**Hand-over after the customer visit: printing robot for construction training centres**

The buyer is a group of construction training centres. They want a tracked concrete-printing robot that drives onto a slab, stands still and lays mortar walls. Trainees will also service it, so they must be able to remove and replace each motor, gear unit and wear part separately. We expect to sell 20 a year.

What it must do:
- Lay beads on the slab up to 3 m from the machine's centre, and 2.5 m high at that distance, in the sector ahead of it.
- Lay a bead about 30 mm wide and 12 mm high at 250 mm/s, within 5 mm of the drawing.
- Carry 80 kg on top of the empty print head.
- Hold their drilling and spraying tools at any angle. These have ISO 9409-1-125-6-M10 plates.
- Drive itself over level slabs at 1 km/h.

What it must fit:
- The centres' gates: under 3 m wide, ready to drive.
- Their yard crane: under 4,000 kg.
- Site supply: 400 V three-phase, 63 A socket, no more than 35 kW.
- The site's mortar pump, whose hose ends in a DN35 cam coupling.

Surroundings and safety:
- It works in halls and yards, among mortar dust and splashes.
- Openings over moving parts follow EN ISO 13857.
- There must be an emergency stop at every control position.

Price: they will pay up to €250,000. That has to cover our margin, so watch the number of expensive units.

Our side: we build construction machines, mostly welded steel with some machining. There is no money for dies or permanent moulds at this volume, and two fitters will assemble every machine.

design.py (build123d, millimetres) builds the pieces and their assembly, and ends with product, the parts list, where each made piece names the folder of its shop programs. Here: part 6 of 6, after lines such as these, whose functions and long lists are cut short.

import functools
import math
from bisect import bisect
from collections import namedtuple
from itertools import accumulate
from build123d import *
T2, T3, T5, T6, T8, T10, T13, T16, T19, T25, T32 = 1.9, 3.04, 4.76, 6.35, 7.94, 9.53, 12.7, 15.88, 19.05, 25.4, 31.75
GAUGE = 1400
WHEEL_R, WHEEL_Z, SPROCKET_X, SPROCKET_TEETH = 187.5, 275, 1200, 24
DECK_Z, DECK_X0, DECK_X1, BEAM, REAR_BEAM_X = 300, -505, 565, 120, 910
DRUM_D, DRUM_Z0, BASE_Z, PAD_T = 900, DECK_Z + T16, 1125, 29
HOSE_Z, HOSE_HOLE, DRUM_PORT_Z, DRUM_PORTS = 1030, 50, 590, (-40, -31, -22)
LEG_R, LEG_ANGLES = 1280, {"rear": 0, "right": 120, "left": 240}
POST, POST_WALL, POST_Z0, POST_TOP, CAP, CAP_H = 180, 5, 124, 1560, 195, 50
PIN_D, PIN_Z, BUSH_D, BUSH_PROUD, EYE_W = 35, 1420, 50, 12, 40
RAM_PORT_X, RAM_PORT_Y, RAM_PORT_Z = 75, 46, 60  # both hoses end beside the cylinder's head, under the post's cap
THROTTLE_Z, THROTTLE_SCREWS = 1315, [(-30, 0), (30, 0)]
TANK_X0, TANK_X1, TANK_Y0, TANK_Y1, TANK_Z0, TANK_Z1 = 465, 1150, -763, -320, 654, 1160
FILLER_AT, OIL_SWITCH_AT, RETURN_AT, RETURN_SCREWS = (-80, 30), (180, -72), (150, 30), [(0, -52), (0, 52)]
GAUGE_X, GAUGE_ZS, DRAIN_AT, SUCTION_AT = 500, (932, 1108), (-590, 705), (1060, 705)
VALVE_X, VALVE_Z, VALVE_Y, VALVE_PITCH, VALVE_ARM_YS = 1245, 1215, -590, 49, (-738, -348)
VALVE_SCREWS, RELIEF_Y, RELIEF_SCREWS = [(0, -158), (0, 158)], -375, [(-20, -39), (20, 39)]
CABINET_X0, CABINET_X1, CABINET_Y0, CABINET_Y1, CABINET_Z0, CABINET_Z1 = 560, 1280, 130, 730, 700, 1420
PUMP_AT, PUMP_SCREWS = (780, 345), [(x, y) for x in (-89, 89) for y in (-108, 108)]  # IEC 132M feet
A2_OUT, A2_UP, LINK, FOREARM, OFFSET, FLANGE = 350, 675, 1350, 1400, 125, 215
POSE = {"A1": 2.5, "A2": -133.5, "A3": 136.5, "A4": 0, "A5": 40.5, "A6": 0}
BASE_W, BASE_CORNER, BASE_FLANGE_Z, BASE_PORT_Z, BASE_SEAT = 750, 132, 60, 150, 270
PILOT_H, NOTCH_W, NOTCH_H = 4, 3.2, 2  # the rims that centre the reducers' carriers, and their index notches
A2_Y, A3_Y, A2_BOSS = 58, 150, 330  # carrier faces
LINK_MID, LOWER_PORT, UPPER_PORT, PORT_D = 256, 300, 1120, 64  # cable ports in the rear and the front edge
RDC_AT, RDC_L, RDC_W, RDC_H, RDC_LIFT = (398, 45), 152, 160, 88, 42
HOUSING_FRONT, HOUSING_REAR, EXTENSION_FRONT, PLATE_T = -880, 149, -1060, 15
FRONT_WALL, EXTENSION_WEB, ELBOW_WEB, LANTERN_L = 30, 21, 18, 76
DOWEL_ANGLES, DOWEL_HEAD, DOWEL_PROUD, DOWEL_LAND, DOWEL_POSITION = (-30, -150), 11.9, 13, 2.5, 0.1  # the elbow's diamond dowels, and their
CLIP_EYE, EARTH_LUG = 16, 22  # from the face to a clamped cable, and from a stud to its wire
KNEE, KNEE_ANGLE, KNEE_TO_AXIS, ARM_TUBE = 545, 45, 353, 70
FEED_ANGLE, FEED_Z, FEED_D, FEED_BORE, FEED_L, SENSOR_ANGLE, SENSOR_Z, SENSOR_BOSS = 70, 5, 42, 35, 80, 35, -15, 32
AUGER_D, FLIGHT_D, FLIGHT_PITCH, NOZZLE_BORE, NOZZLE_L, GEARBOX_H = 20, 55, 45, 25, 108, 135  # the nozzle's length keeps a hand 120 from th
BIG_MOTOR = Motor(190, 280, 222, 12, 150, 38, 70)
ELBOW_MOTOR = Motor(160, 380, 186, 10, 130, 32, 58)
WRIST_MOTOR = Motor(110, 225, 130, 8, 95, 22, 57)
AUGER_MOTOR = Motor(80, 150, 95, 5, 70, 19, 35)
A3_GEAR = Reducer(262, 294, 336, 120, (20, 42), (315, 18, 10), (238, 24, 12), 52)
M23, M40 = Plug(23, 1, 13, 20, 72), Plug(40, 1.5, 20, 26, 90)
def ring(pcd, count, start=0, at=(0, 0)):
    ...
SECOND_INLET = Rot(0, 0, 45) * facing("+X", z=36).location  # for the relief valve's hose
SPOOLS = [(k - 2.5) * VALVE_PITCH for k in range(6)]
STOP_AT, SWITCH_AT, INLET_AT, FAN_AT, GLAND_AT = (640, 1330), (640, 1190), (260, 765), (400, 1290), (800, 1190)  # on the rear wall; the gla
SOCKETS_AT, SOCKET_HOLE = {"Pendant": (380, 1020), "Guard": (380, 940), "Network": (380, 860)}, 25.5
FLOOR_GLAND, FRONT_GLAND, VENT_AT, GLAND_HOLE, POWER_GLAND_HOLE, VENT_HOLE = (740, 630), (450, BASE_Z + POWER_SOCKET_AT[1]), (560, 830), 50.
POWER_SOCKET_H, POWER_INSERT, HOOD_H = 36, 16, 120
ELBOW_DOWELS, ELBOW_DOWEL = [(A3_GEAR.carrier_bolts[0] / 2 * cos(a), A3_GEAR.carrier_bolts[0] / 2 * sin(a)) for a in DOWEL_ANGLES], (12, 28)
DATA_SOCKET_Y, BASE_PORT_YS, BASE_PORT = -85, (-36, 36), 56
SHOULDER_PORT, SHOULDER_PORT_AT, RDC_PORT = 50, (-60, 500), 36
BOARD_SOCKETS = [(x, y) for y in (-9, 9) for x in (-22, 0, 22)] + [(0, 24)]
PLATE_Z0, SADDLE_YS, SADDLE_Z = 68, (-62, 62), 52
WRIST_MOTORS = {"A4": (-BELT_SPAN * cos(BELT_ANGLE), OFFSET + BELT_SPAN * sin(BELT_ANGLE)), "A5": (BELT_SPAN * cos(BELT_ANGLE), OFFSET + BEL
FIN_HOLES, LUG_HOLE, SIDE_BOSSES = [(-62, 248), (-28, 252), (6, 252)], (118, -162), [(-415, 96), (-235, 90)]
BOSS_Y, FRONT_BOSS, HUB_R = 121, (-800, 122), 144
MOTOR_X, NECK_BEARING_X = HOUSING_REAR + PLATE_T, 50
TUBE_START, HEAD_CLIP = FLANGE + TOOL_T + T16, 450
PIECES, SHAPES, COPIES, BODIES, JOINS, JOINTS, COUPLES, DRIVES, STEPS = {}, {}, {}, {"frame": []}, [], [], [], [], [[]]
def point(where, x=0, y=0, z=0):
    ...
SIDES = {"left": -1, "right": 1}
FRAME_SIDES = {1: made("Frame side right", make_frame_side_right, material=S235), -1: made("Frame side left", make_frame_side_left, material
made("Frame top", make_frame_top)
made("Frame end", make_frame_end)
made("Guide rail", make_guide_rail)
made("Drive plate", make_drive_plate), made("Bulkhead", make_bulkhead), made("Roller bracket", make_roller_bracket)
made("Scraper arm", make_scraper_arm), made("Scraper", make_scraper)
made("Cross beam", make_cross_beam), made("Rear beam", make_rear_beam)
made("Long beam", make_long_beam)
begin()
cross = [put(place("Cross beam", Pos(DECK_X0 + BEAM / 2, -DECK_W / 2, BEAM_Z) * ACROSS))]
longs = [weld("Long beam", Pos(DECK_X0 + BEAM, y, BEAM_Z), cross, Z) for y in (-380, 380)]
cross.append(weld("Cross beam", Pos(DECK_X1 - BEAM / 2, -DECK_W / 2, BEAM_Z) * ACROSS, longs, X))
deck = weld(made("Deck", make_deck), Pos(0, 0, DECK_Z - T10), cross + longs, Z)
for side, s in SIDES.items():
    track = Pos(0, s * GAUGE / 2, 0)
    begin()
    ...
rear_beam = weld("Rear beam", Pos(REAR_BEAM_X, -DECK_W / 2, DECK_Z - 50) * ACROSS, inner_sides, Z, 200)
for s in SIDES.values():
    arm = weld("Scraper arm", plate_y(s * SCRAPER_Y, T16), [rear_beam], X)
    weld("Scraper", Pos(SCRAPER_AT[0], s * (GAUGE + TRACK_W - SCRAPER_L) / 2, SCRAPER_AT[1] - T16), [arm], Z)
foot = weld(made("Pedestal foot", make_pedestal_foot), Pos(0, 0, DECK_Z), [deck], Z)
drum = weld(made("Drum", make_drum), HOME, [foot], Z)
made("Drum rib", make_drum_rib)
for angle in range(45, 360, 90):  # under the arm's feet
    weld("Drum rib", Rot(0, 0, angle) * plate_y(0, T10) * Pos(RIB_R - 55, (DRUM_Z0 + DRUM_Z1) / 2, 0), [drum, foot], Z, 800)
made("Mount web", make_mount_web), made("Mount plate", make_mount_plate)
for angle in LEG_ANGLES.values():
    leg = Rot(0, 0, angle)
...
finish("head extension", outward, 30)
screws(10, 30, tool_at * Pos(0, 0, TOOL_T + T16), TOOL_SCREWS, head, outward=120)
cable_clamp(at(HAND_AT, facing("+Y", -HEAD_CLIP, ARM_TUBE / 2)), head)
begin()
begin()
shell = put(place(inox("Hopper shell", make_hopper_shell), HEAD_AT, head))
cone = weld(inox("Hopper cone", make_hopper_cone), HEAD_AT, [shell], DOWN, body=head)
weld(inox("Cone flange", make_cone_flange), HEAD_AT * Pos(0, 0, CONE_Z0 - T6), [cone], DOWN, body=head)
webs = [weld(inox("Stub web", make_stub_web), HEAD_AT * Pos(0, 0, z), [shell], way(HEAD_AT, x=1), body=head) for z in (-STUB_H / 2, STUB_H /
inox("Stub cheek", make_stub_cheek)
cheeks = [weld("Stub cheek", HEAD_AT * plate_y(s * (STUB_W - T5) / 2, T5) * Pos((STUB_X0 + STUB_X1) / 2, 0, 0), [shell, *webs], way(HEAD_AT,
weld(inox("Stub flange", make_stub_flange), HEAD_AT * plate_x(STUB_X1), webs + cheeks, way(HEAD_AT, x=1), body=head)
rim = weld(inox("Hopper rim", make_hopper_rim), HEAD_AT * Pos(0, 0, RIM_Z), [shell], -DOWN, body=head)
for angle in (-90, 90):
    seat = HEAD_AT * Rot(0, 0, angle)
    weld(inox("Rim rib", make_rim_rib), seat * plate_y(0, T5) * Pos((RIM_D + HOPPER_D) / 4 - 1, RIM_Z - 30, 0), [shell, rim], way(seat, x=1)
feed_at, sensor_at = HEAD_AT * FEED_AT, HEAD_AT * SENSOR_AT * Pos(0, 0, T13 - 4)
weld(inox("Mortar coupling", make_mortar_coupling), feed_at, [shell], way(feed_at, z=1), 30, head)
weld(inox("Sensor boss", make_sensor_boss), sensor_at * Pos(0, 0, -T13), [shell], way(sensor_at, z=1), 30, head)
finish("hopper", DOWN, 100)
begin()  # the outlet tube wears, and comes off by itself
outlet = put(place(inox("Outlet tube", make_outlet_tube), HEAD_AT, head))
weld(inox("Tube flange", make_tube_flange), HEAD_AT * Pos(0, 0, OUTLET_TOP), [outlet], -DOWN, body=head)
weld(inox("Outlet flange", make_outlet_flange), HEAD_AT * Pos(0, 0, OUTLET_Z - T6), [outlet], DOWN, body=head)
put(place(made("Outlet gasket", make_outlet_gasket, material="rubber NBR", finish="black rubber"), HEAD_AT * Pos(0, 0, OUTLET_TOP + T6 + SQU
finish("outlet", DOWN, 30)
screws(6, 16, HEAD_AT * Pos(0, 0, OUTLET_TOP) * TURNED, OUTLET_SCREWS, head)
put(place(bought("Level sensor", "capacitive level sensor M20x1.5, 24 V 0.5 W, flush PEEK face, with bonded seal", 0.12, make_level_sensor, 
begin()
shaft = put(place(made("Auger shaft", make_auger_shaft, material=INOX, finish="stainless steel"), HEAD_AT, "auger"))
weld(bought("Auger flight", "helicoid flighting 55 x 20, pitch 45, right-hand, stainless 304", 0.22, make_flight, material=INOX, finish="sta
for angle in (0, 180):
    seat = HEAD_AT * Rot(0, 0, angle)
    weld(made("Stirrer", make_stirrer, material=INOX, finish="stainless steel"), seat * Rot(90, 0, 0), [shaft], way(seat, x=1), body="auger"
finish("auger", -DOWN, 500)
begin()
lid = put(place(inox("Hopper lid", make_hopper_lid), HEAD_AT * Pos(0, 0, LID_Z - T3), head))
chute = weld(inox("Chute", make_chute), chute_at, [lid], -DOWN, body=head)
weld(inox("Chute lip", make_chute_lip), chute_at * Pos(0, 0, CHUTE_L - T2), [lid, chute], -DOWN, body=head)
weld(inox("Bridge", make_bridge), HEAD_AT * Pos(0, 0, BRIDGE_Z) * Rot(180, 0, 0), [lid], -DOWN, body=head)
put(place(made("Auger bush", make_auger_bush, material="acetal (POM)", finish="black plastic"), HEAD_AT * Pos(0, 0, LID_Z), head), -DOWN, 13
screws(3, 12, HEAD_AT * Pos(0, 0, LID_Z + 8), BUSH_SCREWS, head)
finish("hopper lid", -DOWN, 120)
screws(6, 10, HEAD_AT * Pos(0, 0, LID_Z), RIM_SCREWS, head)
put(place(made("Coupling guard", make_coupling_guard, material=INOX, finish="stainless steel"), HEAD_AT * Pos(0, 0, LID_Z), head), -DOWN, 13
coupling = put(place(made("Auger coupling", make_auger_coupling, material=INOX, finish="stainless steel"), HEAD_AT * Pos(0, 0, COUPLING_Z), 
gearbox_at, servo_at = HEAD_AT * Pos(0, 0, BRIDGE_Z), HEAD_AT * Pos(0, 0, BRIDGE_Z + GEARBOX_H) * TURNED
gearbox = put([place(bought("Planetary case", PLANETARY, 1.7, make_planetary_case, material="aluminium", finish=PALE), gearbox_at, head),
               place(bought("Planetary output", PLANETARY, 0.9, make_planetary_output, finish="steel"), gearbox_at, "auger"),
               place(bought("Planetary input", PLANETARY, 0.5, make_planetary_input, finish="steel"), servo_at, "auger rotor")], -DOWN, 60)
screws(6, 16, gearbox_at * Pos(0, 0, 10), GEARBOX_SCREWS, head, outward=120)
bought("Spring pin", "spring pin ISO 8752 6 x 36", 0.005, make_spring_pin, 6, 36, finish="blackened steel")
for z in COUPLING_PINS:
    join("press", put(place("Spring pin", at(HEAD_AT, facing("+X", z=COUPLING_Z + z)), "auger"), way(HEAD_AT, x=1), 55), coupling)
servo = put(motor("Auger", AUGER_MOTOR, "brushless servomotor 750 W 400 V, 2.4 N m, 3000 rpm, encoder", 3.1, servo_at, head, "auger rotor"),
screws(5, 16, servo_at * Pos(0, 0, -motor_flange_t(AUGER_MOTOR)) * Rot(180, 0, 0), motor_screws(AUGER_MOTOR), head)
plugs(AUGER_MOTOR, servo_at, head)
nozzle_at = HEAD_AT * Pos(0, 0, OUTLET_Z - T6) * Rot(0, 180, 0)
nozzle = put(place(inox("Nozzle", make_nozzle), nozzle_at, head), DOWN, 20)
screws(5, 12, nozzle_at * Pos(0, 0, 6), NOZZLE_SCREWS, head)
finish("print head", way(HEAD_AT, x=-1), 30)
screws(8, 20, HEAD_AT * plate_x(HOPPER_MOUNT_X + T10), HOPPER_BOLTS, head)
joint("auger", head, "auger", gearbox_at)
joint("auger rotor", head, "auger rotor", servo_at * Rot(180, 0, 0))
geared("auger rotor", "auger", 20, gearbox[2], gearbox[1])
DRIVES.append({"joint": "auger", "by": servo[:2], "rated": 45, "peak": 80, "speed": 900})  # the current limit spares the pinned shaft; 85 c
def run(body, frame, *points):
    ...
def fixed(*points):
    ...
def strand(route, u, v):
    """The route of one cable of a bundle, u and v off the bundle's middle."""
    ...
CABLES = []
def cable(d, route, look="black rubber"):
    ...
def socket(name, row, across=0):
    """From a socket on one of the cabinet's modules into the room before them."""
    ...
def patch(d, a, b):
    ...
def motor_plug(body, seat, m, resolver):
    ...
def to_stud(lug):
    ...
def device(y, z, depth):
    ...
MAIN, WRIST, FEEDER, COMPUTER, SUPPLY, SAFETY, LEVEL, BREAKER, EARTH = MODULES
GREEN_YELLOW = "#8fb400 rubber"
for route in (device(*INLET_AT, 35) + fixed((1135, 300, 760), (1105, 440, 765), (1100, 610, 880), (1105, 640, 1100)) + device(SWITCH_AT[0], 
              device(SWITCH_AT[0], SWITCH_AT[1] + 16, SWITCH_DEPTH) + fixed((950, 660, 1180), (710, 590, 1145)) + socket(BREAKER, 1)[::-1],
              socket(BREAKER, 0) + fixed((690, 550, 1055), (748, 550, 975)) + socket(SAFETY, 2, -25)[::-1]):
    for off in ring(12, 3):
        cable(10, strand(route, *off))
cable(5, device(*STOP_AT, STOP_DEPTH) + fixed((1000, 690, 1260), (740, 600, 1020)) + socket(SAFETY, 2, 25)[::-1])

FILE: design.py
cable(8, device(INLET_AT[0], INLET_AT[1] - 24, 35) + fixed((1110, 290, 735), (1060, 470, 740), (1040, 600, 900), (930, 600, 1330)) + socket(EARTH, 0, -21)[::-1], GREEN_YELLOW)
cable(8, socket(EARTH, 0, -7) + fixed((900, 560, 1340), (1180, 690, 1080), (1240, 670, 1025)) + to_stud(shell_earth), GREEN_YELLOW)
cable(8, socket(EARTH, 0, 7) + fixed((860, 590, 1360), (1050, 660, 1365), (900, 700, 1330)) + to_stud(panel_earth), GREEN_YELLOW)
cable(4, fixed((CABINET_X1 - T2 - 38, FAN_AT[0] + 57, FAN_AT[1] - 57), (1205, 470, 1225), (1000, 540, 1215)) + socket(SUPPLY, 1, -12)[::-1])
POWER = [(18, (SAFETY, 0, -30), (MAIN, 0)), (12, (MAIN, 1), (WRIST, 0)), (8, (WRIST, 1), (FEEDER, 0)), (8, (SAFETY, 1, -40), (SUPPLY, 0))]
LOW_VOLTS = [(5, (SUPPLY, 1, 12), (SAFETY, 1, 40)), (5, (SUPPLY, 1), (COMPUTER, 0, 40)), (7, (SUPPLY, 0, -14), (MAIN, 3, 24)), (7, (MAIN, 2, 24), (WRIST, 2, 24)), (7, (WRIST, 3, 24), (FEEDER, 1, 12))]
FIELDBUS = [(6, (COMPUTER, 0, -40), (MAIN, 3)), (6, (MAIN, 2), (WRIST, 2)), (6, (WRIST, 3), (FEEDER, 1)), (5, (COMPUTER, 1, 40), (LEVEL, 0)), (6, (SAFETY, 1, 20), (COMPUTER, 0, 20))]
TORQUE_OFF = [(5, (SAFETY, 1, -20), (MAIN, 3, -24)), (5, (MAIN, 2, -24), (WRIST, 2, -24)), (5, (WRIST, 3, -24), (FEEDER, 1, -12))]
for d, a, b in POWER + LOW_VOLTS + FIELDBUS + TORQUE_OFF:
    patch(d, socket(*a), socket(*b))
for name, off, to in (("Pendant", 4, (COMPUTER, 0, -20)), ("Pendant", -4, (SAFETY, 2, 10)), ("Guard", 0, (SAFETY, 1)), ("Network", 0, (COMPUTER, 1, -20))):
    y, z = SOCKETS_AT[name]
    end = socket(*to)
    cable(6, fixed((CABINET_X1 - 14, y, z + off), (1240, y + 4, z + off), (1218, y + 60, z + off), (1190, 560, z + off), (end[-1][1].X + 50, 570, (z + 3 * end[-1][1].Z) / 4)) + end[::-1])
cable(9, run("frame", rear_wall * Pos(*SOCKETS_AT["Pendant"]), (0, 0, M23.tail), (0, 2, M23.tail + 30), (20, 60, M23.tail + 65)) + run("frame", pendant_at, (-105, 275, 65), (-82, 235, 27), (-80, 190, 25)))

# From the cabinet through the base and the hollow A1 reducer
BLUE_SHEATH, PORT_Z = "#3f9bd8 rubber", BASE_Z + BASE_PORT_Z
GLAND_Y, HOOD_Z = FRONT_GLAND
TO_HOOD = (fixed((860, 570, 1290), (720, GLAND_Y + 25, HOOD_Z), (620, GLAND_Y, HOOD_Z), (562, GLAND_Y, HOOD_Z), (525, GLAND_Y, HOOD_Z), (445, GLAND_Y - 36, HOOD_Z))
           + run("frame", hood_at, (0, 0, HOOD_H + 26), (0, 0, HOOD_H)))
POWER_WAY = (run("frame", power_socket_at, (0, 0, -POWER_INSERT), (-2, 1, -POWER_INSERT - 22)) + fixed((372, 56, PORT_Z + 24), (300, BASE_PORT_YS[1], PORT_Z + 2), (235, BASE_PORT_YS[1], PORT_Z), (170, BASE_PORT_YS[1], PORT_Z), (55, 24, PORT_Z + 22), (12, 16, PORT_Z + 100))
             + run("column", COLUMN, (12, 16, 395), (12, 16, 450)))
TO_DATA_PLUG = (fixed((860, 520, 1240), (GLAND_AT[0], 380, GLAND_AT[1] + 5), (GLAND_AT[0], 200, GLAND_AT[1]), (GLAND_AT[0], 95, GLAND_AT[1]), (775, 5, 1205), (700, -65, 1250))
                + run("frame", data_socket_at, (0, 0, M23.tail + 40), (0, 0, M23.tail)))
DATA_WAY = (run("frame", data_socket_at, (0, 0, -14), (1, 0, -50)) + fixed((300, BASE_PORT_YS[0] - 2, PORT_Z), (235, BASE_PORT_YS[0], PORT_Z), (170, BASE_PORT_YS[0], PORT_Z), (55, -30, PORT_Z + 25), (12, -28, PORT_Z + 100))
            + run("column", COLUMN, (12, -28, 395), (14, -30, 450)))
OVER_MOTOR = run("column", COLUMN, (10, -30, 600), (0, -35, 720), (30, -70, 800), (100, -108, 822), (175, -116, 800), (240, -116, 735), (272, -95, 650), (295, -60, 585), (345, 5, 555), (392, 40, 578), (*RDC_AT, 612), (*RDC_AT, 644))
TO_SHOULDER = run("column", COLUMN, (-12, -50, 498), (-48, *SHOULDER_PORT_AT), (-125, *SHOULDER_PORT_AT), (-200, -45, 520))
# A hairpin in the column's tub pays out the 570 mm that A2 draws when it leans forward
HAIRPIN = run("column", COLUMN, (22, 72, 496), (72, 138, 497), (170, 152, 497), (265, 142, 499), (345, 122, 508), (384, 120, 548), (340, 135, 587), (250, 152, 592), (170, 158, 600), (90, 165, 620), (48, 195, 684))
LINK_WAY = HAIRPIN + run("link arm", LINK_AT, (LOWER_PORT, 242, -228), (LOWER_PORT, LINK_MID, -178), (LOWER_PORT, LINK_MID, -135), (380, LINK_MID, -50), (700, LINK_MID, -10), (1030, LINK_MID, 20), (UPPER_PORT - 18, LINK_MID, 62),
                         (UPPER_PORT, LINK_MID, 106), (UPPER_PORT, LINK_MID, 148), (UPPER_PORT, 238, 192), (UPPER_PORT, 194, 210))
# From the link arm's front edge the cables hang free under the elbow; when A3 leans back they wrap the link arm's hub, clear of the motors
LINK_WAY += run("forearm", FOREARM_AT, (-295, 150, -50), (-259, 128, -81), (-140, 90, -158))
ELBOW_LOOP = run("forearm", FOREARM_AT, (-135, -30, -75), (-125, -110, 10), (-112, -175, -5), (-108, -165, -75), (-98, -95, -112))
UNDER_ELBOW = run("forearm", FOREARM_AT, (-70, 20, -122), (45, 0, -112), (92, 0, -70), (100, 0, -15), (110, 0, 28), (HOUSING_REAR - 4, 0, SADDLE_Z), (MOTOR_X + 4, 0, SADDLE_Z))
ENDS = {"A1": ("column", a1_motor_at, BIG_MOTOR), "A2": ("column", a2_at, BIG_MOTOR), "A3": ("forearm", a3_at, ELBOW_MOTOR),
        **{axis: ("forearm", seat, WRIST_MOTOR) for axis, seat in WRIST_SEATS.items()}}

def to_motor(axis, resolver):
    """From the column's floor to the power or the resolver plug of an axis."""
    k, end = int(axis[1]), motor_plug(*ENDS[axis], resolver)
    off, side = ring(46, 4, 45)[k - 3] if resolver else ring(25, 5)[k - 3], 1 if resolver else -1
    if axis == "A1":
        way_in = run("column", COLUMN, (28, -25, 520), (68, -84, 550), (122, -103, 584))
    elif axis == "A2":
        way_in = strand(TO_SHOULDER, 0, 9 * side) + run("column", COLUMN, (-A2_OUT + 30 * side + 60, -25 - 8 * side, 545), (-A2_OUT + 30 * side + 12, -48, 557))
    elif axis == "A3":
        way_in = strand(LINK_WAY, *off) + strand(ELBOW_LOOP, 0, 9 * side) + run("forearm", FOREARM_AT, (-62, -30 + 6 * side, -112), (26 * side - 10, -38, -103))
    else:
        y, z = WRIST_MOTORS[axis]
        y, z = y + 0.16 * WRIST_MOTOR.flats * side, z - WRIST_MOTOR.flats / 2 - M23.axis
        way_in = strand(LINK_WAY, *off) + strand(UNDER_ELBOW, *(ring(22, 3, 60) if resolver else ring(14, 3))[k - 4]) + run("forearm", FOREARM_AT, (198, 0.12 * y, SADDLE_Z - 2), (222, 0.55 * y, (2 * SADDLE_Z + z) / 3 - 4))
    return way_in + end


def board_socket(k):
    return run("column", board_at, (*BOARD_SOCKETS[k], 20), (*BOARD_SOCKETS[k], 8.6))


def plugged(d, start, off, rest, look="black rubber"):
    """From the cabinet to the power plug, and from its socket on into the arm."""
    cable(d, start + strand(TO_HOOD, *off))
    cable(d, strand(POWER_WAY, *off) + rest, look)


for k, (axis, off) in enumerate(zip(ENDS, ring(27.5, 6))):
    plugged(13.5 if k < 3 else 12, socket(MAIN if k < 3 else WRIST, 5 - k % 3 // 2, 24 * (k % 3 - 1)), off, to_motor(axis, False), BLUE_SHEATH)
    into_box = strand(OVER_MOTOR, *ring(22, 6)[k]) + board_socket(k)
    if axis == "A1":
        cable(6, motor_plug(*ENDS[axis], True)[::-1] + run("column", COLUMN, (218, -99, 612), (268, -76, 572)) + into_box[8:], BLUE_SHEATH)
    else:
        cable(6, to_motor(axis, True)[::-1] + run("column", COLUMN, (25, 8 * k - 36, 520)) + into_box, BLUE_SHEATH)
cable(12, socket(COMPUTER, 1, -40) + TO_DATA_PLUG, "#8c8c8e rubber")
cable(12, DATA_WAY + OVER_MOTOR + board_socket(6), "#8c8c8e rubber")


def to_head(side):
    """Along the forearm to the head's tube, that far to one side in the clamps. Past the front clamp it is a coiled cord that pulls out to 4 m, for the whole range of A4 to A6."""
    clamped = [(x + dx, BOSS_Y + CLIP_EYE, z + side) for x, z in (*SIDE_BOSSES[::-1], FRONT_BOSS) for dx in (14, -14)]
    loop = run("forearm", FOREARM_AT, (-60, 55, -128), (55, 45, -118), (92, 0, -128), (50, -30, -135), (-80, -10, -142), (-178, 45, -70), (-178, 128, 10), (-190, 134, 72))
    return (strand(loop, side, 0) + run("forearm", FOREARM_AT, *clamped, (-950, 134, 118 + side), (-1130, 128, 110 + side)) + run("hand", HAND_AT, (60, 165, side - 30), (-120, 150, side - 10))
            + run("head", HAND_AT, (-290, 105, side), *((-HEAD_CLIP + dx, ARM_TUBE / 2 + CLIP_EYE, side) for dx in (40, 14, -14)), (-KNEE, 48, side)))


plugged(10, socket(FEEDER, 2), (0, 0), strand(LINK_WAY, *ring(25, 5)[4]) + to_head(3) + run("head", HEAD_AT, (250, 70, 40), (170, 50, 110), (100, 10, 175), (50, -48, 230)) + motor_plug(head, servo_at, AUGER_MOTOR, False))
plugged(5, socket(COMPUTER, 1, 20), ring(39, 12)[7], LINK_WAY + to_head(-5) + run("head", HEAD_AT, (290, 78, -10), (262, 135, SENSOR_Z)) + run("head", sensor_at, (0, 0, 85), (0, 0, 52)))

# Pump motor, earth, cooler fan, oil switch and the driver's stop button, through the cabinet's floor
PUMP_X, PUMP_Y, PUMP_Z = *PUMP_AT, DECK_Z + T13 + 132
FLOOR_WAY = fixed((FLOOR_GLAND[0], 580, 800), (*FLOOR_GLAND, 735), (*FLOOR_GLAND, 665), (770, 590, 600))
TO_TANK = fixed((830, 470, 640), (1080, 300, 600), (1130, -100, 590), (1176, -360, 660), (1176, -400, 1000))
cable(14, socket(SAFETY, 0, 30) + strand(FLOOR_WAY, 8, 0) + fixed((PUMP_X + 40, 470, 582), (PUMP_X + 40, PUMP_Y + 60, 582)))
cable(8, socket(EARTH, 0, 21) + fixed((790, 560, 1250)) + strand(FLOOR_WAY, 0, 13) + fixed((820, 532, 540), (852, 520, 430), (850, 520, 352)) + to_stud(chassis_earth), GREEN_YELLOW)
cable(5, socket(SAFETY, 0) + strand(FLOOR_WAY + TO_TANK, -8, 5) + fixed((1166, -700, 1040), (1160, -770, 1084), (1100, -778, 1086), (1010, -778, 1086), (985, -793, 1086)))
cable(4, socket(COMPUTER, 0) + strand(FLOOR_WAY + TO_TANK, -8, -5) + fixed((1162, -480, 1152), (1120, -560, 1182)) + run("frame", lid_top, (OIL_SWITCH_AT[0] + 50, OIL_SWITCH_AT[1], 11), (OIL_SWITCH_AT[0] + 12, OIL_SWITCH_AT[1], 11)))
cable(5, socket(SAFETY, 2, 40) + strand(FLOOR_WAY + TO_TANK, 0, -12) + run("frame", stop_box_at, (0, -100, 5), (0, -60, 24), (0, -34, 25)))

# Oil: tank, pump, relief valve, valve bank, cooler, return filter; the relief valve spills straight into that filter; two hoses from a spool to each leg and each track
cable(35, fixed((SUCTION_AT[0], TANK_Y1 + T16 + 40, SUCTION_AT[1]), (SUCTION_AT[0], -215, 692), (1080, -125, 580), (1130, 120, 455), (PUMP_X + 357, 240, PUMP_Z), (PUMP_X + 357, PUMP_Y - 43, PUMP_Z)))
cable(20, fixed((PUMP_X + 410, PUMP_Y, PUMP_Z), (1235, 338, PUMP_Z), (1270, 275, 465), (1205, 180, 510), (1145, 60, 560), (1165, -250, 640), (1225, -285, 900), (1335, -295, 1130), (1392, -325, 1222), (1365, -371, 1254), (VALVE_X + 62, RELIEF_Y, VALVE_Z + 40)))
cable(20, fixed((VALVE_X, RELIEF_Y - 27, VALVE_Z + 40), (VALVE_X, VALVE_Y + 147, VALVE_Z + 40)))
cable(20, fixed((VALVE_X - 62, RELIEF_Y, VALVE_Z + 40), (1140, RELIEF_Y, VALVE_Z + 36), (1065, -392, 1220)) + run("frame", lid_top * Pos(*RETURN_AT) * SECOND_INLET, (0, 0, 85), (0, 0, 54)))
cable(20, fixed((VALVE_X, VALVE_Y - 147, VALVE_Z + 40), (VALVE_X - 6, -778, VALVE_Z + 25), (1200, -792, 1150), (1140, -780, 1103), (1085, -778, 1101), (1040, -793, 1098)))
cable(20, fixed((760, -793, 1098), (805, -778, 1110), (1090, -778, 1126), (1150, -774, 1150), (1182, -715, 1180), (1150, -560, 1200), (1070, -495, 1209)) + run("frame", lid_top, (RETURN_AT[0] + 62, RETURN_AT[1], 32)))
for s in SIDES.values():
    inner = s * (GAUGE / 2 - 165)
    cable(10, fixed((SPROCKET_X, inner, WHEEL_Z + 40), (SPROCKET_X, inner - s * 55, WHEEL_Z + 42), (1140, s * 180 - 170, 370), (1020 + 7 * s, -270, 520), (990 + 7 * s, -298, 800), (900 + 7 * s, -300, 1150), (845 + 7 * s, -375, 1200))
          + run("frame", lid_top, *((RETURN_AT[0] - dx, RETURN_AT[1] + 6 * s + dy, 32) for dx, dy in ((112, 35), (85, 3), (58, 0)))))
USERS = [("leg", LEG_ANGLES[side], port) for side, port in zip(("left", "right", "rear"), DRUM_PORTS)] + [("track", s, 0) for s in SIDES.values()]
for k, (kind, which, port) in enumerate(USERS):
    for side in (-1, 1):
        y, x = VALVE_Y + SPOOLS[k + 1] + 11 * side, 1185 + 16 * k
        route = fixed((VALVE_X + 58, y, VALVE_Z + 22), (VALVE_X + 72, y, VALVE_Z + 20), (VALVE_X + 98, y + 12, VALVE_Z - 25), (x + 30, -455 + 9 * side, 1040), (x, -430 + 9 * side, 720))
        if kind == "track":
            inner = which * (GAUGE / 2 - 165)
            route += fixed((x - 40, -340 + 9 * side, 520), (1110 + 9 * side, which * 160 - 60, 330), (SPROCKET_X - 10 + 22 * side, inner - which * 150, 285), (SPROCKET_X + 22 * side, inner - which * 50, WHEEL_Z), (SPROCKET_X + 22 * side, inner, WHEEL_Z))
        else:
            leg = Rot(0, 0, which)
            route += strand(fixed((x - 12, -435 + 15 * k, 630), (1100, -440 + 40 * k, 600), (750, -430 + 60 * k, DRUM_PORT_Z)) + run("frame", Rot(0, 0, port), (540, 0, DRUM_PORT_Z), (455, 0, DRUM_PORT_Z), (400, 0, DRUM_PORT_Z + 2), (270, 0, DRUM_PORT_Z + 100))
                            + run("frame", leg, (250, 0, 900), (350, 0, HOSE_Z - 8), (440, 0, HOSE_Z), (530, 0, HOSE_Z), (LEG_R - 110, 0, HOSE_Z)), 0, 8 * side)
            post = leg * Pos(LEG_R, 0, 0)
            to_port = run("frame", post, *((-side * RAM_PORT_Y, RAM_PORT_Z, PIN_Z - RAM_PORT_X - dz) for dz in (55, 0)))
            if side < 0:
                route += run("frame", post, (-62, 34, HOSE_Z + 4), (-20, 66, HOSE_Z + 60), (30, 64, HOSE_Z + 160)) + to_port
            elif which == LEG_ANGLES["rear"]:  # by way of the throttle valve
                route += run("frame", post, (-72, -10, HOSE_Z + 14), (-62, -22, HOSE_Z + 70), (-62, -20, THROTTLE_Z - 65), (-70, -9, THROTTLE_Z - 10), (-POST / 2, -8, THROTTLE_Z))
                cable(13, run("frame", post, (-POST / 2, 8, THROTTLE_Z), (-70, 8, THROTTLE_Z - 10), (-64, 6, THROTTLE_Z - 60), (-62, 24, THROTTLE_Z - 110), (-52, 54, THROTTLE_Z - 90)) + to_port)
            else:
                route += run("frame", post, (-70, 8, HOSE_Z + 24), (-56, 46, HOSE_Z + 120)) + to_port
        cable(13, route)

BEAD = [((18.3, 109.6, -26.4, -22.3, -82, 2), 0, 2), ((-2.5, 109, -21.2, 0, -86.4, 0), 720, 1), ((-23.3, 109.6, -26.4, 22.3, -82, -2), 1440, 1),  # A1 to A6, auger, seconds
        ((-23.3, 108.8, -25.9, 22.4, -81.7, -2.2), 1440, 0.3), ((-2.5, 108.2, -20.6, 0, -86.1, 0), 2160, 1), ((18.3, 108.8, -25.9, -22.4, -81.7, 2.2), 2880, 1)]
SHOW = [{"move": {**dict(zip(POSE, angles)), "auger": auger}, "seconds": seconds, "steady": auger > 0} for angles, auger, seconds in BEAD]

def shape(name):
    make, sizes = SHAPES[name]
    return make(*sizes)


def copies(name):
    return [where * shape(name) for where in COPIES[name]]


def described(name):
    """The piece's entry, with the threads that a bought unit brings with it."""
    threads = [{"male": hole.get("male", False), "d": hole["tap"], "pitch": hole["pitch"], "from": list(hole["at"]), "to": list(Vector(hole["at"]) + Vector(hole["along"]) * hole["thread"])}
               for hole in shape(name).drilled if "tap" in hole]
    return {**PIECES[name], **({"threads": threads} if threads and "bought" in PIECES[name] else {})}


if __name__ == "__main__":
    assembly = Compound(children=[
        *copies("Cross beam"),  # Cross beam
        *copies("Long beam"),  # Long beam
        *copies("Deck"),  # Deck
        *copies("Frame side right"),  # Frame side right
        *copies("Guide rail"),  # Guide rail
        *copies("Bulkhead"),  # Bulkhead
        *copies("Frame side left"),  # Frame side left
        *copies("Frame top"),  # Frame top
        *copies("Frame end"),  # Frame end
        *copies("Drive plate"),  # Drive plate
        *copies("Roller bracket"),  # Roller bracket
        *copies("Rear beam"),  # Rear beam
        *copies("Scraper arm"),  # Scraper arm
        *copies("Scraper"),  # Scraper
        *copies("Pedestal foot"),  # Pedestal foot
        *copies("Drum"),  # Drum
        *copies("Drum rib"),  # Drum rib
        *copies("Mount web"),  # Mount web
        *copies("Mount plate"),  # Mount plate
        *copies("Pedestal top"),  # Pedestal top
        *copies("Base pad"),  # Base pad
        *copies("Pump bed"),  # Pump bed
        *copies("Earth stud"),  # Earth stud
        *copies("Tank stand post"),  # Tank stand post
        *copies("Stand rail"),  # Stand rail
        *copies("Stand brace"),  # Stand brace
        *copies("Tank saddle"),  # Tank saddle
        *copies("Cabinet stand post"),  # Cabinet stand post
        *copies("Cabinet rail"),  # Cabinet rail
        *copies("Cabinet saddle"),  # Cabinet saddle
        *copies("Round locating pin"),  # Round locating pin
        *copies("Diamond locating pin"),  # Diamond locating pin
        *copies("Grommet 50x22"),  # Grommet 50x22
        *copies("Idler"),  # Idler
        *copies("Bearing spacer"),  # Bearing spacer
        *copies("Bearing 6207 inner ring"),  # Bearing 6207 inner ring
        *copies("Bearing 6207 outer ring"),  # Bearing 6207 outer ring
        *copies("Idler axle"),  # Idler axle
        *copies("Idler spacer"),  # Idler spacer
        *copies("Yoke bar"),  # Yoke bar
        *copies("Yoke plate"),  # Yoke plate
        *copies("Track tensioner"),  # Track tensioner
        *copies("Cap screw M10x30"),  # Cap screw M10x30
        *copies("Cap screw M8x30"),  # Cap screw M8x30
        *copies("Cap screw M10x25"),  # Cap screw M10x25
        *copies("Bottom roller axle"),  # Bottom roller axle
        *copies("Bottom roller shell"),  # Bottom roller shell
        *copies("Cap screw M12x25"),  # Cap screw M12x25
        *copies("Carrier roller axle"),  # Carrier roller axle
        *copies("Carrier roller shell"),  # Carrier roller shell
        *copies("Cap screw M12x30"),  # Cap screw M12x30
        *copies("Travel motor"),  # Travel motor
        *copies("Travel hub"),  # Travel hub
        *copies("Cap screw M12x35"),  # Cap screw M12x35
        *copies("Sprocket"),  # Sprocket
        *copies("Hatch"),  # Hatch
        *copies("Sunk screw M5x10"),  # Sunk screw M5x10
        *copies("Track belt"),  # Track belt
        *copies("Outrigger flange"),  # Outrigger flange
        *copies("Outrigger beam"),  # Outrigger beam
        *copies("Rear post"),  # Rear post
        *copies("Post bush"),  # Post bush
        *copies("Lead anchor"),  # Lead anchor
        *copies("Foot"),  # Foot
        *copies("Foot plate"),  # Foot plate
        *copies("Inner leg"),  # Inner leg
        *copies("Leg bush"),  # Leg bush
        *copies("Leg cylinder barrel"),  # Leg cylinder barrel
        *copies("Leg cylinder rod"),  # Leg cylinder rod
        *copies("Leg pin"),  # Leg pin
        *copies("Bore circlip 35"),  # Bore circlip 35
        *copies("Strip shim"),  # Strip shim
        *copies("Wear strip"),  # Wear strip
        *copies("Sunk screw M5x16"),  # Sunk screw M5x16
        *copies("Top pin"),  # Top pin
        *copies("Set screw M5x8"),  # Set screw M5x8
        *copies("Guide pad"),  # Guide pad
        *copies("Set screw M8x8"),  # Set screw M8x8
        *copies("Cap collar"),  # Cap collar
        *copies("Cap plate"),  # Cap plate
        *copies("Throttle valve"),  # Throttle valve
        *copies("Cap screw M5x40"),  # Cap screw M5x40
        *copies("Grommet 50x90"),  # Grommet 50x90
        *copies("Post"),  # Post
        *copies("Pump motor"),  # Pump motor
        *copies("Pump motor rotor"),  # Pump motor rotor
        *copies("Gear pump"),  # Gear pump
        *copies("Gear pump shaft"),  # Gear pump shaft
        *copies("Tank shell"),  # Tank shell
        *copies("Drain boss"),  # Drain boss
        *copies("Tank side near"),  # Tank side near
        *copies("Gauge boss"),  # Gauge boss
        *copies("Tank side far"),  # Tank side far
        *copies("Suction boss"),  # Suction boss
        *copies("Tank top"),  # Tank top
        *copies("Tank collar"),  # Tank collar
        *copies("Tank foot"),  # Tank foot
        *copies("Cooler rail"),  # Cooler rail
        *copies("Valve arm"),  # Valve arm
        *copies("Valve beam"),  # Valve beam
        *copies("Valve beam end"),  # Valve beam end
        *copies("Tank gasket"),  # Tank gasket
        *copies("Tank lid"),  # Tank lid
        *copies("Sunk screw M6x30"),  # Sunk screw M6x30
        *copies("Filler breather"),  # Filler breather
        *copies("Oil thermometer plug"),  # Oil thermometer plug
        *copies("Return filter"),  # Return filter
        *copies("Cap screw M8x20"),  # Cap screw M8x20
        *copies("Level gauge"),  # Level gauge
        *copies("Gauge bolt"),  # Gauge bolt
        *copies("Drain valve"),  # Drain valve
        *copies("Suction strainer"),  # Suction strainer
        *copies("Oil cooler"),  # Oil cooler
        *copies("Cooler fan"),  # Cooler fan
        *copies("Cap screw M6x10"),  # Cap screw M6x10
        *copies("Fan guard"),  # Fan guard
        *copies("Cap screw M5x12"),  # Cap screw M5x12
        *copies("Valve bank"),  # Valve bank
        *copies("Long lever"),  # Long lever
        *copies("Short lever"),  # Short lever
        *copies("Relief valve"),  # Relief valve
        *copies("Stop box"),  # Stop box
        *copies("Stop button body"),  # Stop button body
        *copies("Stop button knob"),  # Stop button knob
        *copies("Cap screw M10x20"),  # Cap screw M10x20
        *copies("Cabinet shell"),  # Cabinet shell
        *copies("Backplate rail"),  # Backplate rail
        *copies("Cabinet frame"),  # Cabinet frame
        *copies("Cabinet floor"),  # Cabinet floor
        *copies("Cabinet roof"),  # Cabinet roof
        *copies("Cap screw M8x12"),  # Cap screw M8x12
        *copies("Mains inlet"),  # Mains inlet
        *copies("Cap screw M5x8"),  # Cap screw M5x8
        *copies("Pendant socket"),  # Pendant socket
        *copies("Socket nut"),  # Socket nut
        *copies("Guard socket"),  # Guard socket
        *copies("Network socket"),  # Network socket
        *copies("Pendant holder"),  # Pendant holder
        *copies("Backplate"),  # Backplate
        *copies("Main axis drive"),  # Main axis drive
        *copies("Cap screw M5x10"),  # Cap screw M5x10
        *copies("Wrist axis drive"),  # Wrist axis drive
        *copies("Auger drive"),  # Auger drive
        *copies("Control computer"),  # Control computer
        *copies("Power supply"),  # Power supply
        *copies("Safety contactors"),  # Safety contactors
        *copies("Inclinometer"),  # Inclinometer
        *copies("Main breaker"),  # Main breaker
        *copies("Earth bar"),  # Earth bar
        *copies("Cap screw M6x16"),  # Cap screw M6x16
        *copies("Cabinet fan"),  # Cabinet fan
        *copies("Vent filter"),  # Vent filter
        *copies("Cap screw M4x50"),  # Cap screw M4x50
        *copies("Stop button contacts"),  # Stop button contacts
        *copies("Main switch body"),  # Main switch body
        *copies("Main switch knob"),  # Main switch knob
        *copies("Main switch contacts"),  # Main switch contacts
        *copies("Pendant"),  # Pendant
        *copies("Straight plug"),  # Straight plug
        *copies("Socket cap"),  # Socket cap
        *copies("Cap screw M4x12"),  # Cap screw M4x12
        *copies("Cable gland M50"),  # Cable gland M50
        *copies("Gland nut M50"),  # Gland nut M50
        *copies("Cable gland M63"),  # Cable gland M63
        *copies("Gland nut M63"),  # Gland nut M63
        *copies("Cabinet gasket"),  # Cabinet gasket
        *copies("Cabinet panel"),  # Cabinet panel
        *copies("Column"),  # Column
        *copies("Centre seal"),  # Centre seal
        *copies("Oil plug"),  # Oil plug
        *copies("Buffer"),  # Buffer
        *copies("A1 reducer case"),  # A1 reducer case
        *copies("A1 reducer carrier"),  # A1 reducer carrier
        *copies("A1 reducer input"),  # A1 reducer input
        *copies("A1 reducer discs"),  # A1 reducer discs
        *copies("A1 reducer main bearing"),  # A1 reducer main bearing
        *copies("A1 reducer seal"),  # A1 reducer seal
        *copies("Cap screw M12x40"),  # Cap screw M12x40
        *copies("Centre tube"),  # Centre tube
        *copies("Centre O-ring"),  # Centre O-ring
        *copies("Cap screw M5x16"),  # Cap screw M5x16
        *copies("Base"),  # Base
        *copies("Cap screw M16x45"),  # Cap screw M16x45
        *copies("Grommet 56x44"),  # Grommet 56x44
        *copies("Grommet 50x56"),  # Grommet 50x56
        *copies("Main motor housing"),  # Main motor housing
        *copies("Main motor rotor"),  # Main motor rotor
        *copies("Main motor stator"),  # Main motor stator
        *copies("Main motor brake"),  # Main motor brake
        *copies("Main motor resolver"),  # Main motor resolver
        *copies("Cap screw M12x70"),  # Cap screw M12x70
        *copies("Motor plug M40"),  # Motor plug M40
        *copies("Motor plug M23"),  # Motor plug M23
        *copies("Loop foot"),  # Loop foot
        *copies("Fork loop"),  # Fork loop
        *copies("Connector box"),  # Connector box
        *copies("Connector side near"),  # Connector side near
        *copies("Connector foot"),  # Connector foot
        *copies("Connector side far"),  # Connector side far
        *copies("Data socket"),  # Data socket
        *copies("Power socket"),  # Power socket
        *copies("Cap screw M6x12"),  # Cap screw M6x12
        *copies("Link arm"),  # Link arm
        *copies("Grommet 64x24"),  # Grommet 64x24
        *copies("A2 reducer case"),  # A2 reducer case
        *copies("A2 reducer carrier"),  # A2 reducer carrier
        *copies("A2 reducer input"),  # A2 reducer input
        *copies("A2 reducer discs"),  # A2 reducer discs
        *copies("A2 reducer main bearing"),  # A2 reducer main bearing
        *copies("A2 reducer seal"),  # A2 reducer seal
        *copies("Cap screw M16x50"),  # Cap screw M16x50
        *copies("A3 reducer case"),  # A3 reducer case
        *copies("A3 reducer carrier"),  # A3 reducer carrier
        *copies("A3 reducer input"),  # A3 reducer input
        *copies("A3 reducer discs"),  # A3 reducer discs
        *copies("A3 reducer main bearing"),  # A3 reducer main bearing
        *copies("A3 reducer seal"),  # A3 reducer seal
        *copies("Cap screw M10x35"),  # Cap screw M10x35
        *copies("Cap screw M12x45"),  # Cap screw M12x45
        *copies("Balancer barrel"),  # Balancer barrel
        *copies("Balancer rod"),  # Balancer rod
        *copies("Balancer sleeve"),  # Balancer sleeve
        *copies("Cap screw M20x90"),  # Cap screw M20x90
        *copies("Resolver box"),  # Resolver box
        *copies("Insert M3"),  # Insert M3
        *copies("Insert M4"),  # Insert M4
        *copies("Large washer"),  # Large washer
        *copies("Cap screw M6x20"),  # Cap screw M6x20
        *copies("Grommet 36x22"),  # Grommet 36x22
        *copies("Resolver board"),  # Resolver board
        *copies("Cap screw M3x8"),  # Cap screw M3x8
        *copies("Resolver gasket"),  # Resolver gasket
        *copies("Resolver lid"),  # Resolver lid
        *copies("Sunk screw M4x12"),  # Sunk screw M4x12
        *copies("Arm housing"),  # Arm housing
        *copies("Elbow dowel"),  # Elbow dowel
        *copies("Bearing 6909 inner ring"),  # Bearing 6909 inner ring
        *copies("Bearing 6909 outer ring"),  # Bearing 6909 outer ring
        *copies("Bore circlip 68"),  # Bore circlip 68
        *copies("Arm extension"),  # Arm extension
        *copies("Washer M12"),  # Washer M12
        *copies("Cap screw M12x50"),  # Cap screw M12x50
        *copies("A4 tube"),  # A4 tube
        *copies("A5 tube bearing"),  # A5 tube bearing
        *copies("A4 tube spacer"),  # A4 tube spacer
        *copies("Snap ring 45"),  # Snap ring 45
        *copies("Key 4x16"),  # Key 4x16
        *copies("A4 reducer case"),  # A4 reducer case
        *copies("A4 reducer carrier"),  # A4 reducer carrier
        *copies("A4 reducer input"),  # A4 reducer input
        *copies("A4 reducer discs"),  # A4 reducer discs
        *copies("A4 reducer main bearing"),  # A4 reducer main bearing
        *copies("A4 reducer seal"),  # A4 reducer seal
        *copies("Cap screw M8x35"),  # Cap screw M8x35
        *copies("A4 tube pulley"),  # A4 tube pulley
        *copies("Wrist body"),  # Wrist body
        *copies("Bearing 6906 inner ring"),  # Bearing 6906 inner ring
        *copies("Bearing 6906 outer ring"),  # Bearing 6906 outer ring
        *copies("Bore circlip 47"),  # Bore circlip 47
        *copies("A5 tube"),  # A5 tube
        *copies("A6 shaft bearing"),  # A6 shaft bearing
        *copies("A5 tube spacer"),  # A5 tube spacer
        *copies("Snap ring 30"),  # Snap ring 30
        *copies("Setting ring"),  # Setting ring
        *copies("A5 bevel pinion"),  # A5 bevel pinion
        *copies("A6 bevel wheel"),  # A6 bevel wheel
        *copies("A6 shaft"),  # A6 shaft
        *copies("Shaft circlip 15"),  # Shaft circlip 15
        *copies("Key 5x16"),  # Key 5x16
        *copies("Shim ring"),  # Shim ring
        *copies("Bearing cartridge"),  # Bearing cartridge
        *copies("Bearing 6002 inner ring"),  # Bearing 6002 inner ring
        *copies("Bearing 6002 outer ring"),  # Bearing 6002 outer ring
        *copies("Bore circlip 32"),  # Bore circlip 32
        *copies("Bore cap"),  # Bore cap
        *copies("Hand"),  # Hand
        *copies("Cross shaft"),  # Cross shaft
        *copies("Shaft spacer"),  # Shaft spacer
        *copies("Pulley spacer"),  # Pulley spacer
        *copies("Hand pulley"),  # Hand pulley
        *copies("A6 reducer case"),  # A6 reducer case
        *copies("A6 reducer carrier"),  # A6 reducer carrier
        *copies("A6 reducer input"),  # A6 reducer input
        *copies("A6 reducer discs"),  # A6 reducer discs
        *copies("A6 reducer main bearing"),  # A6 reducer main bearing
        *copies("A6 reducer seal"),  # A6 reducer seal
        *copies("A5 reducer case"),  # A5 reducer case
        *copies("A5 reducer carrier"),  # A5 reducer carrier
        *copies("A5 reducer input"),  # A5 reducer input
        *copies("A5 reducer discs"),  # A5 reducer discs
        *copies("A5 reducer main bearing"),  # A5 reducer main bearing
        *copies("A5 reducer seal"),  # A5 reducer seal
        *copies("A5 bevel wheel"),  # A5 bevel wheel
        *copies("Cap screw M10x75"),  # Cap screw M10x75
        *copies("Wrist cover"),  # Wrist cover
        *copies("Cap screw M5x25"),  # Cap screw M5x25
        *copies("Jockey bush"),  # Jockey bush
        *copies("Jockey roller"),  # Jockey roller
        *copies("Cap screw M6x30"),  # Cap screw M6x30
        *copies("Hand belt"),  # Hand belt
        *copies("Belt cover"),  # Belt cover
        *copies("Dowel"),  # Dowel
        *copies("A5 tube pulley"),  # A5 tube pulley
        *copies("Set screw M6x6"),  # Set screw M6x6
        *copies("Key 5x12"),  # Key 5x12
        *copies("Shaft hub"),  # Shaft hub
        *copies("Set screw M6x10"),  # Set screw M6x10
        *copies("Motor plate"),  # Motor plate
        *copies("Plate nut"),  # Plate nut
        *copies("Washer M10"),  # Washer M10
        *copies("Harness saddle"),  # Harness saddle
        *copies("Washer M6"),  # Washer M6
        *copies("Cable clamp"),  # Cable clamp
        *copies("Motor lantern"),  # Motor lantern
        *copies("Wrist motor housing"),  # Wrist motor housing
        *copies("Wrist motor rotor"),  # Wrist motor rotor
        *copies("Wrist motor stator"),  # Wrist motor stator
        *copies("Wrist motor brake"),  # Wrist motor brake
        *copies("Wrist motor resolver"),  # Wrist motor resolver
        *copies("Motor pulley"),  # Motor pulley
        *copies("Cap screw M8x25"),  # Cap screw M8x25
        *copies("Wrist belt"),  # Wrist belt
        *copies("Motor hub"),  # Motor hub
        *copies("Cap screw M8x100"),  # Cap screw M8x100
        *copies("Elbow motor housing"),  # Elbow motor housing
        *copies("Elbow motor rotor"),  # Elbow motor rotor
        *copies("Elbow motor stator"),  # Elbow motor stator
        *copies("Elbow motor brake"),  # Elbow motor brake
        *copies("Elbow motor resolver"),  # Elbow motor resolver
        *copies("Hex bolt M24x80"),  # Hex bolt M24x80
        *copies("Power plug"),  # Power plug
        *copies("Tool adapter"),  # Tool adapter
        *copies("Cap screw M10x16"),  # Cap screw M10x16
        *copies("Tool dowel"),  # Tool dowel
        *copies("Tool flange"),  # Tool flange
        *copies("Head tube"),  # Head tube
        *copies("Head elbow"),  # Head elbow
        *copies("Hopper flange"),  # Hopper flange
        *copies("Flange gusset"),  # Flange gusset
        *copies("Hopper shell"),  # Hopper shell
        *copies("Hopper cone"),  # Hopper cone
        *copies("Cone flange"),  # Cone flange
        *copies("Outlet tube"),  # Outlet tube
        *copies("Tube flange"),  # Tube flange
        *copies("Outlet gasket"),  # Outlet gasket
        *copies("Outlet flange"),  # Outlet flange
        *copies("Stub web"),  # Stub web
        *copies("Stub cheek"),  # Stub cheek
        *copies("Stub flange"),  # Stub flange
        *copies("Hopper rim"),  # Hopper rim
        *copies("Rim rib"),  # Rim rib
        *copies("Mortar coupling"),  # Mortar coupling
        *copies("Sensor boss"),  # Sensor boss
        *copies("Level sensor"),  # Level sensor
        *copies("Auger shaft"),  # Auger shaft
        *copies("Auger flight"),  # Auger flight
        *copies("Stirrer"),  # Stirrer
        *copies("Hopper lid"),  # Hopper lid
        *copies("Chute"),  # Chute
        *copies("Chute lip"),  # Chute lip
        *copies("Bridge"),  # Bridge
        *copies("Auger bush"),  # Auger bush
        *copies("Cap screw M3x12"),  # Cap screw M3x12
        *copies("Coupling guard"),  # Coupling guard
        *copies("Auger coupling"),  # Auger coupling
        *copies("Planetary case"),  # Planetary case
        *copies("Planetary output"),  # Planetary output
        *copies("Planetary input"),  # Planetary input
        *copies("Spring pin"),  # Spring pin
        *copies("Auger motor housing"),  # Auger motor housing
        *copies("Auger motor rotor"),  # Auger motor rotor
        *copies("Auger motor stator"),  # Auger motor stator
        *copies("Auger motor resolver"),  # Auger motor resolver
        *copies("Auger plug"),  # Auger plug
        *copies("Nozzle"),  # Nozzle
    ])
    product = {
        "name": "Tracked concrete printing robot",
        "yearly": 20,
        "pieces": {name: described(name) for name in COPIES},
        "bodies": BODIES,
        "joins": JOINS,
        "joints": JOINTS,
        "loops": LOOPS,
        "couples": COUPLES,
        "drives": DRIVES,
        "tools": [{"on": "A6 reducer carrier-1", "at": point(tool_at), "payload_kg": 80}],  # 120 kg at the flange, less the 40 kg head that is drawn
        # Rails
        #   400 V 3-phase, 63 A: mains inlet, main switch, main breaker with residual-current trip, two contactors in series (three 10 mm single cores of 25 mm2, good for 77 A);
        #     from there, each behind its own breaker, the drives (40 A, 18 mm cable, 4 x 10 mm2) and the pump's starter (25 A). The site's lead hangs by its grip from the lead anchor
        #   Earth: from the inlet to the earth bar; from there a 16 mm2 wire each to a stud on the cabinet, on its panel and on the chassis, and a core in every motor's cable
        #   560 V DC link, 40 A peak: supply module of the main axis drive, on to the wrist axis drive and the auger drive
        #   24 V, 20 A: power supply, fed ahead of the contactors; computer 2.5 A, pendant 0.6 A, cooler fan 3.3 A, cabinet fan 0.25 A, safety controller 1 A, resolver board 0.4 A,
        #     and by a 7 mm cable from drive to drive their logic, 3 A, and the six brakes, 6 A
        #   12 V, 0.5 A and 3.3 V, 0.1 A: made on the resolver board
        # Loads, each with its driver or input and its cable; all that go to the arm part at the power plug or the data plug on its base
        #   A1, A2, A3 motors, 36 A peak: main axis drive, 40 A; one 13.5 mm cable each, 4 x 2.5 mm2 with a pair for the brake, through the base and the centre tube, to an M40 plug
        #   A4, A5, A6 motors, 18 A peak: wrist axis drive, 20 A; one 12 mm cable each, 4 x 1.5 mm2 with a pair, the same way, then inside the link arm and round the elbow
        #   Six brakes: the safe brake outputs of those two drives, by the pair in each motor's cable
        #   Six resolvers: J1 to J6 of the resolver board, 6 mm cables; J7 takes 24 V and RS-485 from the computer by the 12 mm data cable
        #   Auger motor and its encoder, 5 A peak: auger drive, 6 A; one 10 mm hybrid cable along the forearm and the head's tube
        #   Hopper's level sensor: input of the computer, 5 mm cable beside the auger's; it starts and stops the site's mortar pump through the guard socket
        #   Pump motor, 21 A: starter in the safety unit, 14 mm cable, 4 x 4 mm2. Cooler fan: relay in the safety unit, 5 mm cable
        #   Oil temperature switch and inclinometer: inputs of the computer, 4 and 5 mm cables. Cabinet fan: power supply, 4 mm cable
        #   Pendant: by its socket to the computer and the safety controller, 6 mm cables. Network socket: computer. Guard socket (fence, scanner, outside stop): safety controller
        #   Stops on the cabinet, at the valve levers and on the pendant, two NC contacts each: safety controller. By a 5 mm cable from drive to drive it takes away their torque
        #     and closes the brakes, and it drops both contactors and the pump's starter, until reset is pressed. The mode key frees either the arm or the pump, never both
        #   Leg cylinders and travel drives: one spool each of the valve bank, two 13 mm hoses; a 10 mm drain from each travel drive; the first spool is a capped spare
        "cables": CABLES,
        "order": STEPS[0],
        "show": SHOW,
        # The dowels' holes are bored in one set-up with the A3 reducer's seat and pilot
        "tolerances": {"Arm housing": {"datums": [[0, A3_Y, -100], [0, A3_Y + PILOT_H / 2, A3_GEAR.carrier / 2]],
                                       "features": [{"at": [x, A3_Y - ELBOW_WEB / 2, -y], "size": "JS7", "position": DOWEL_POSITION} for x, y in ELBOW_DOWELS]}},
        "spec": {"grams": 3600000, "volts": 400, "watts": 35000,
                 "loads": [{"joint": "auger", "newton_metres": 80}, {"on": "Hopper shell-1", "newtons": 800, "way": [0, 0, -1]}],
                 "flows": [{"of": "mortar", "in": point(feed_at, z=FEED_L - 5), "out": point(nozzle_at, z=NOZZLE_L - 4), "bore": 12}]},
    }
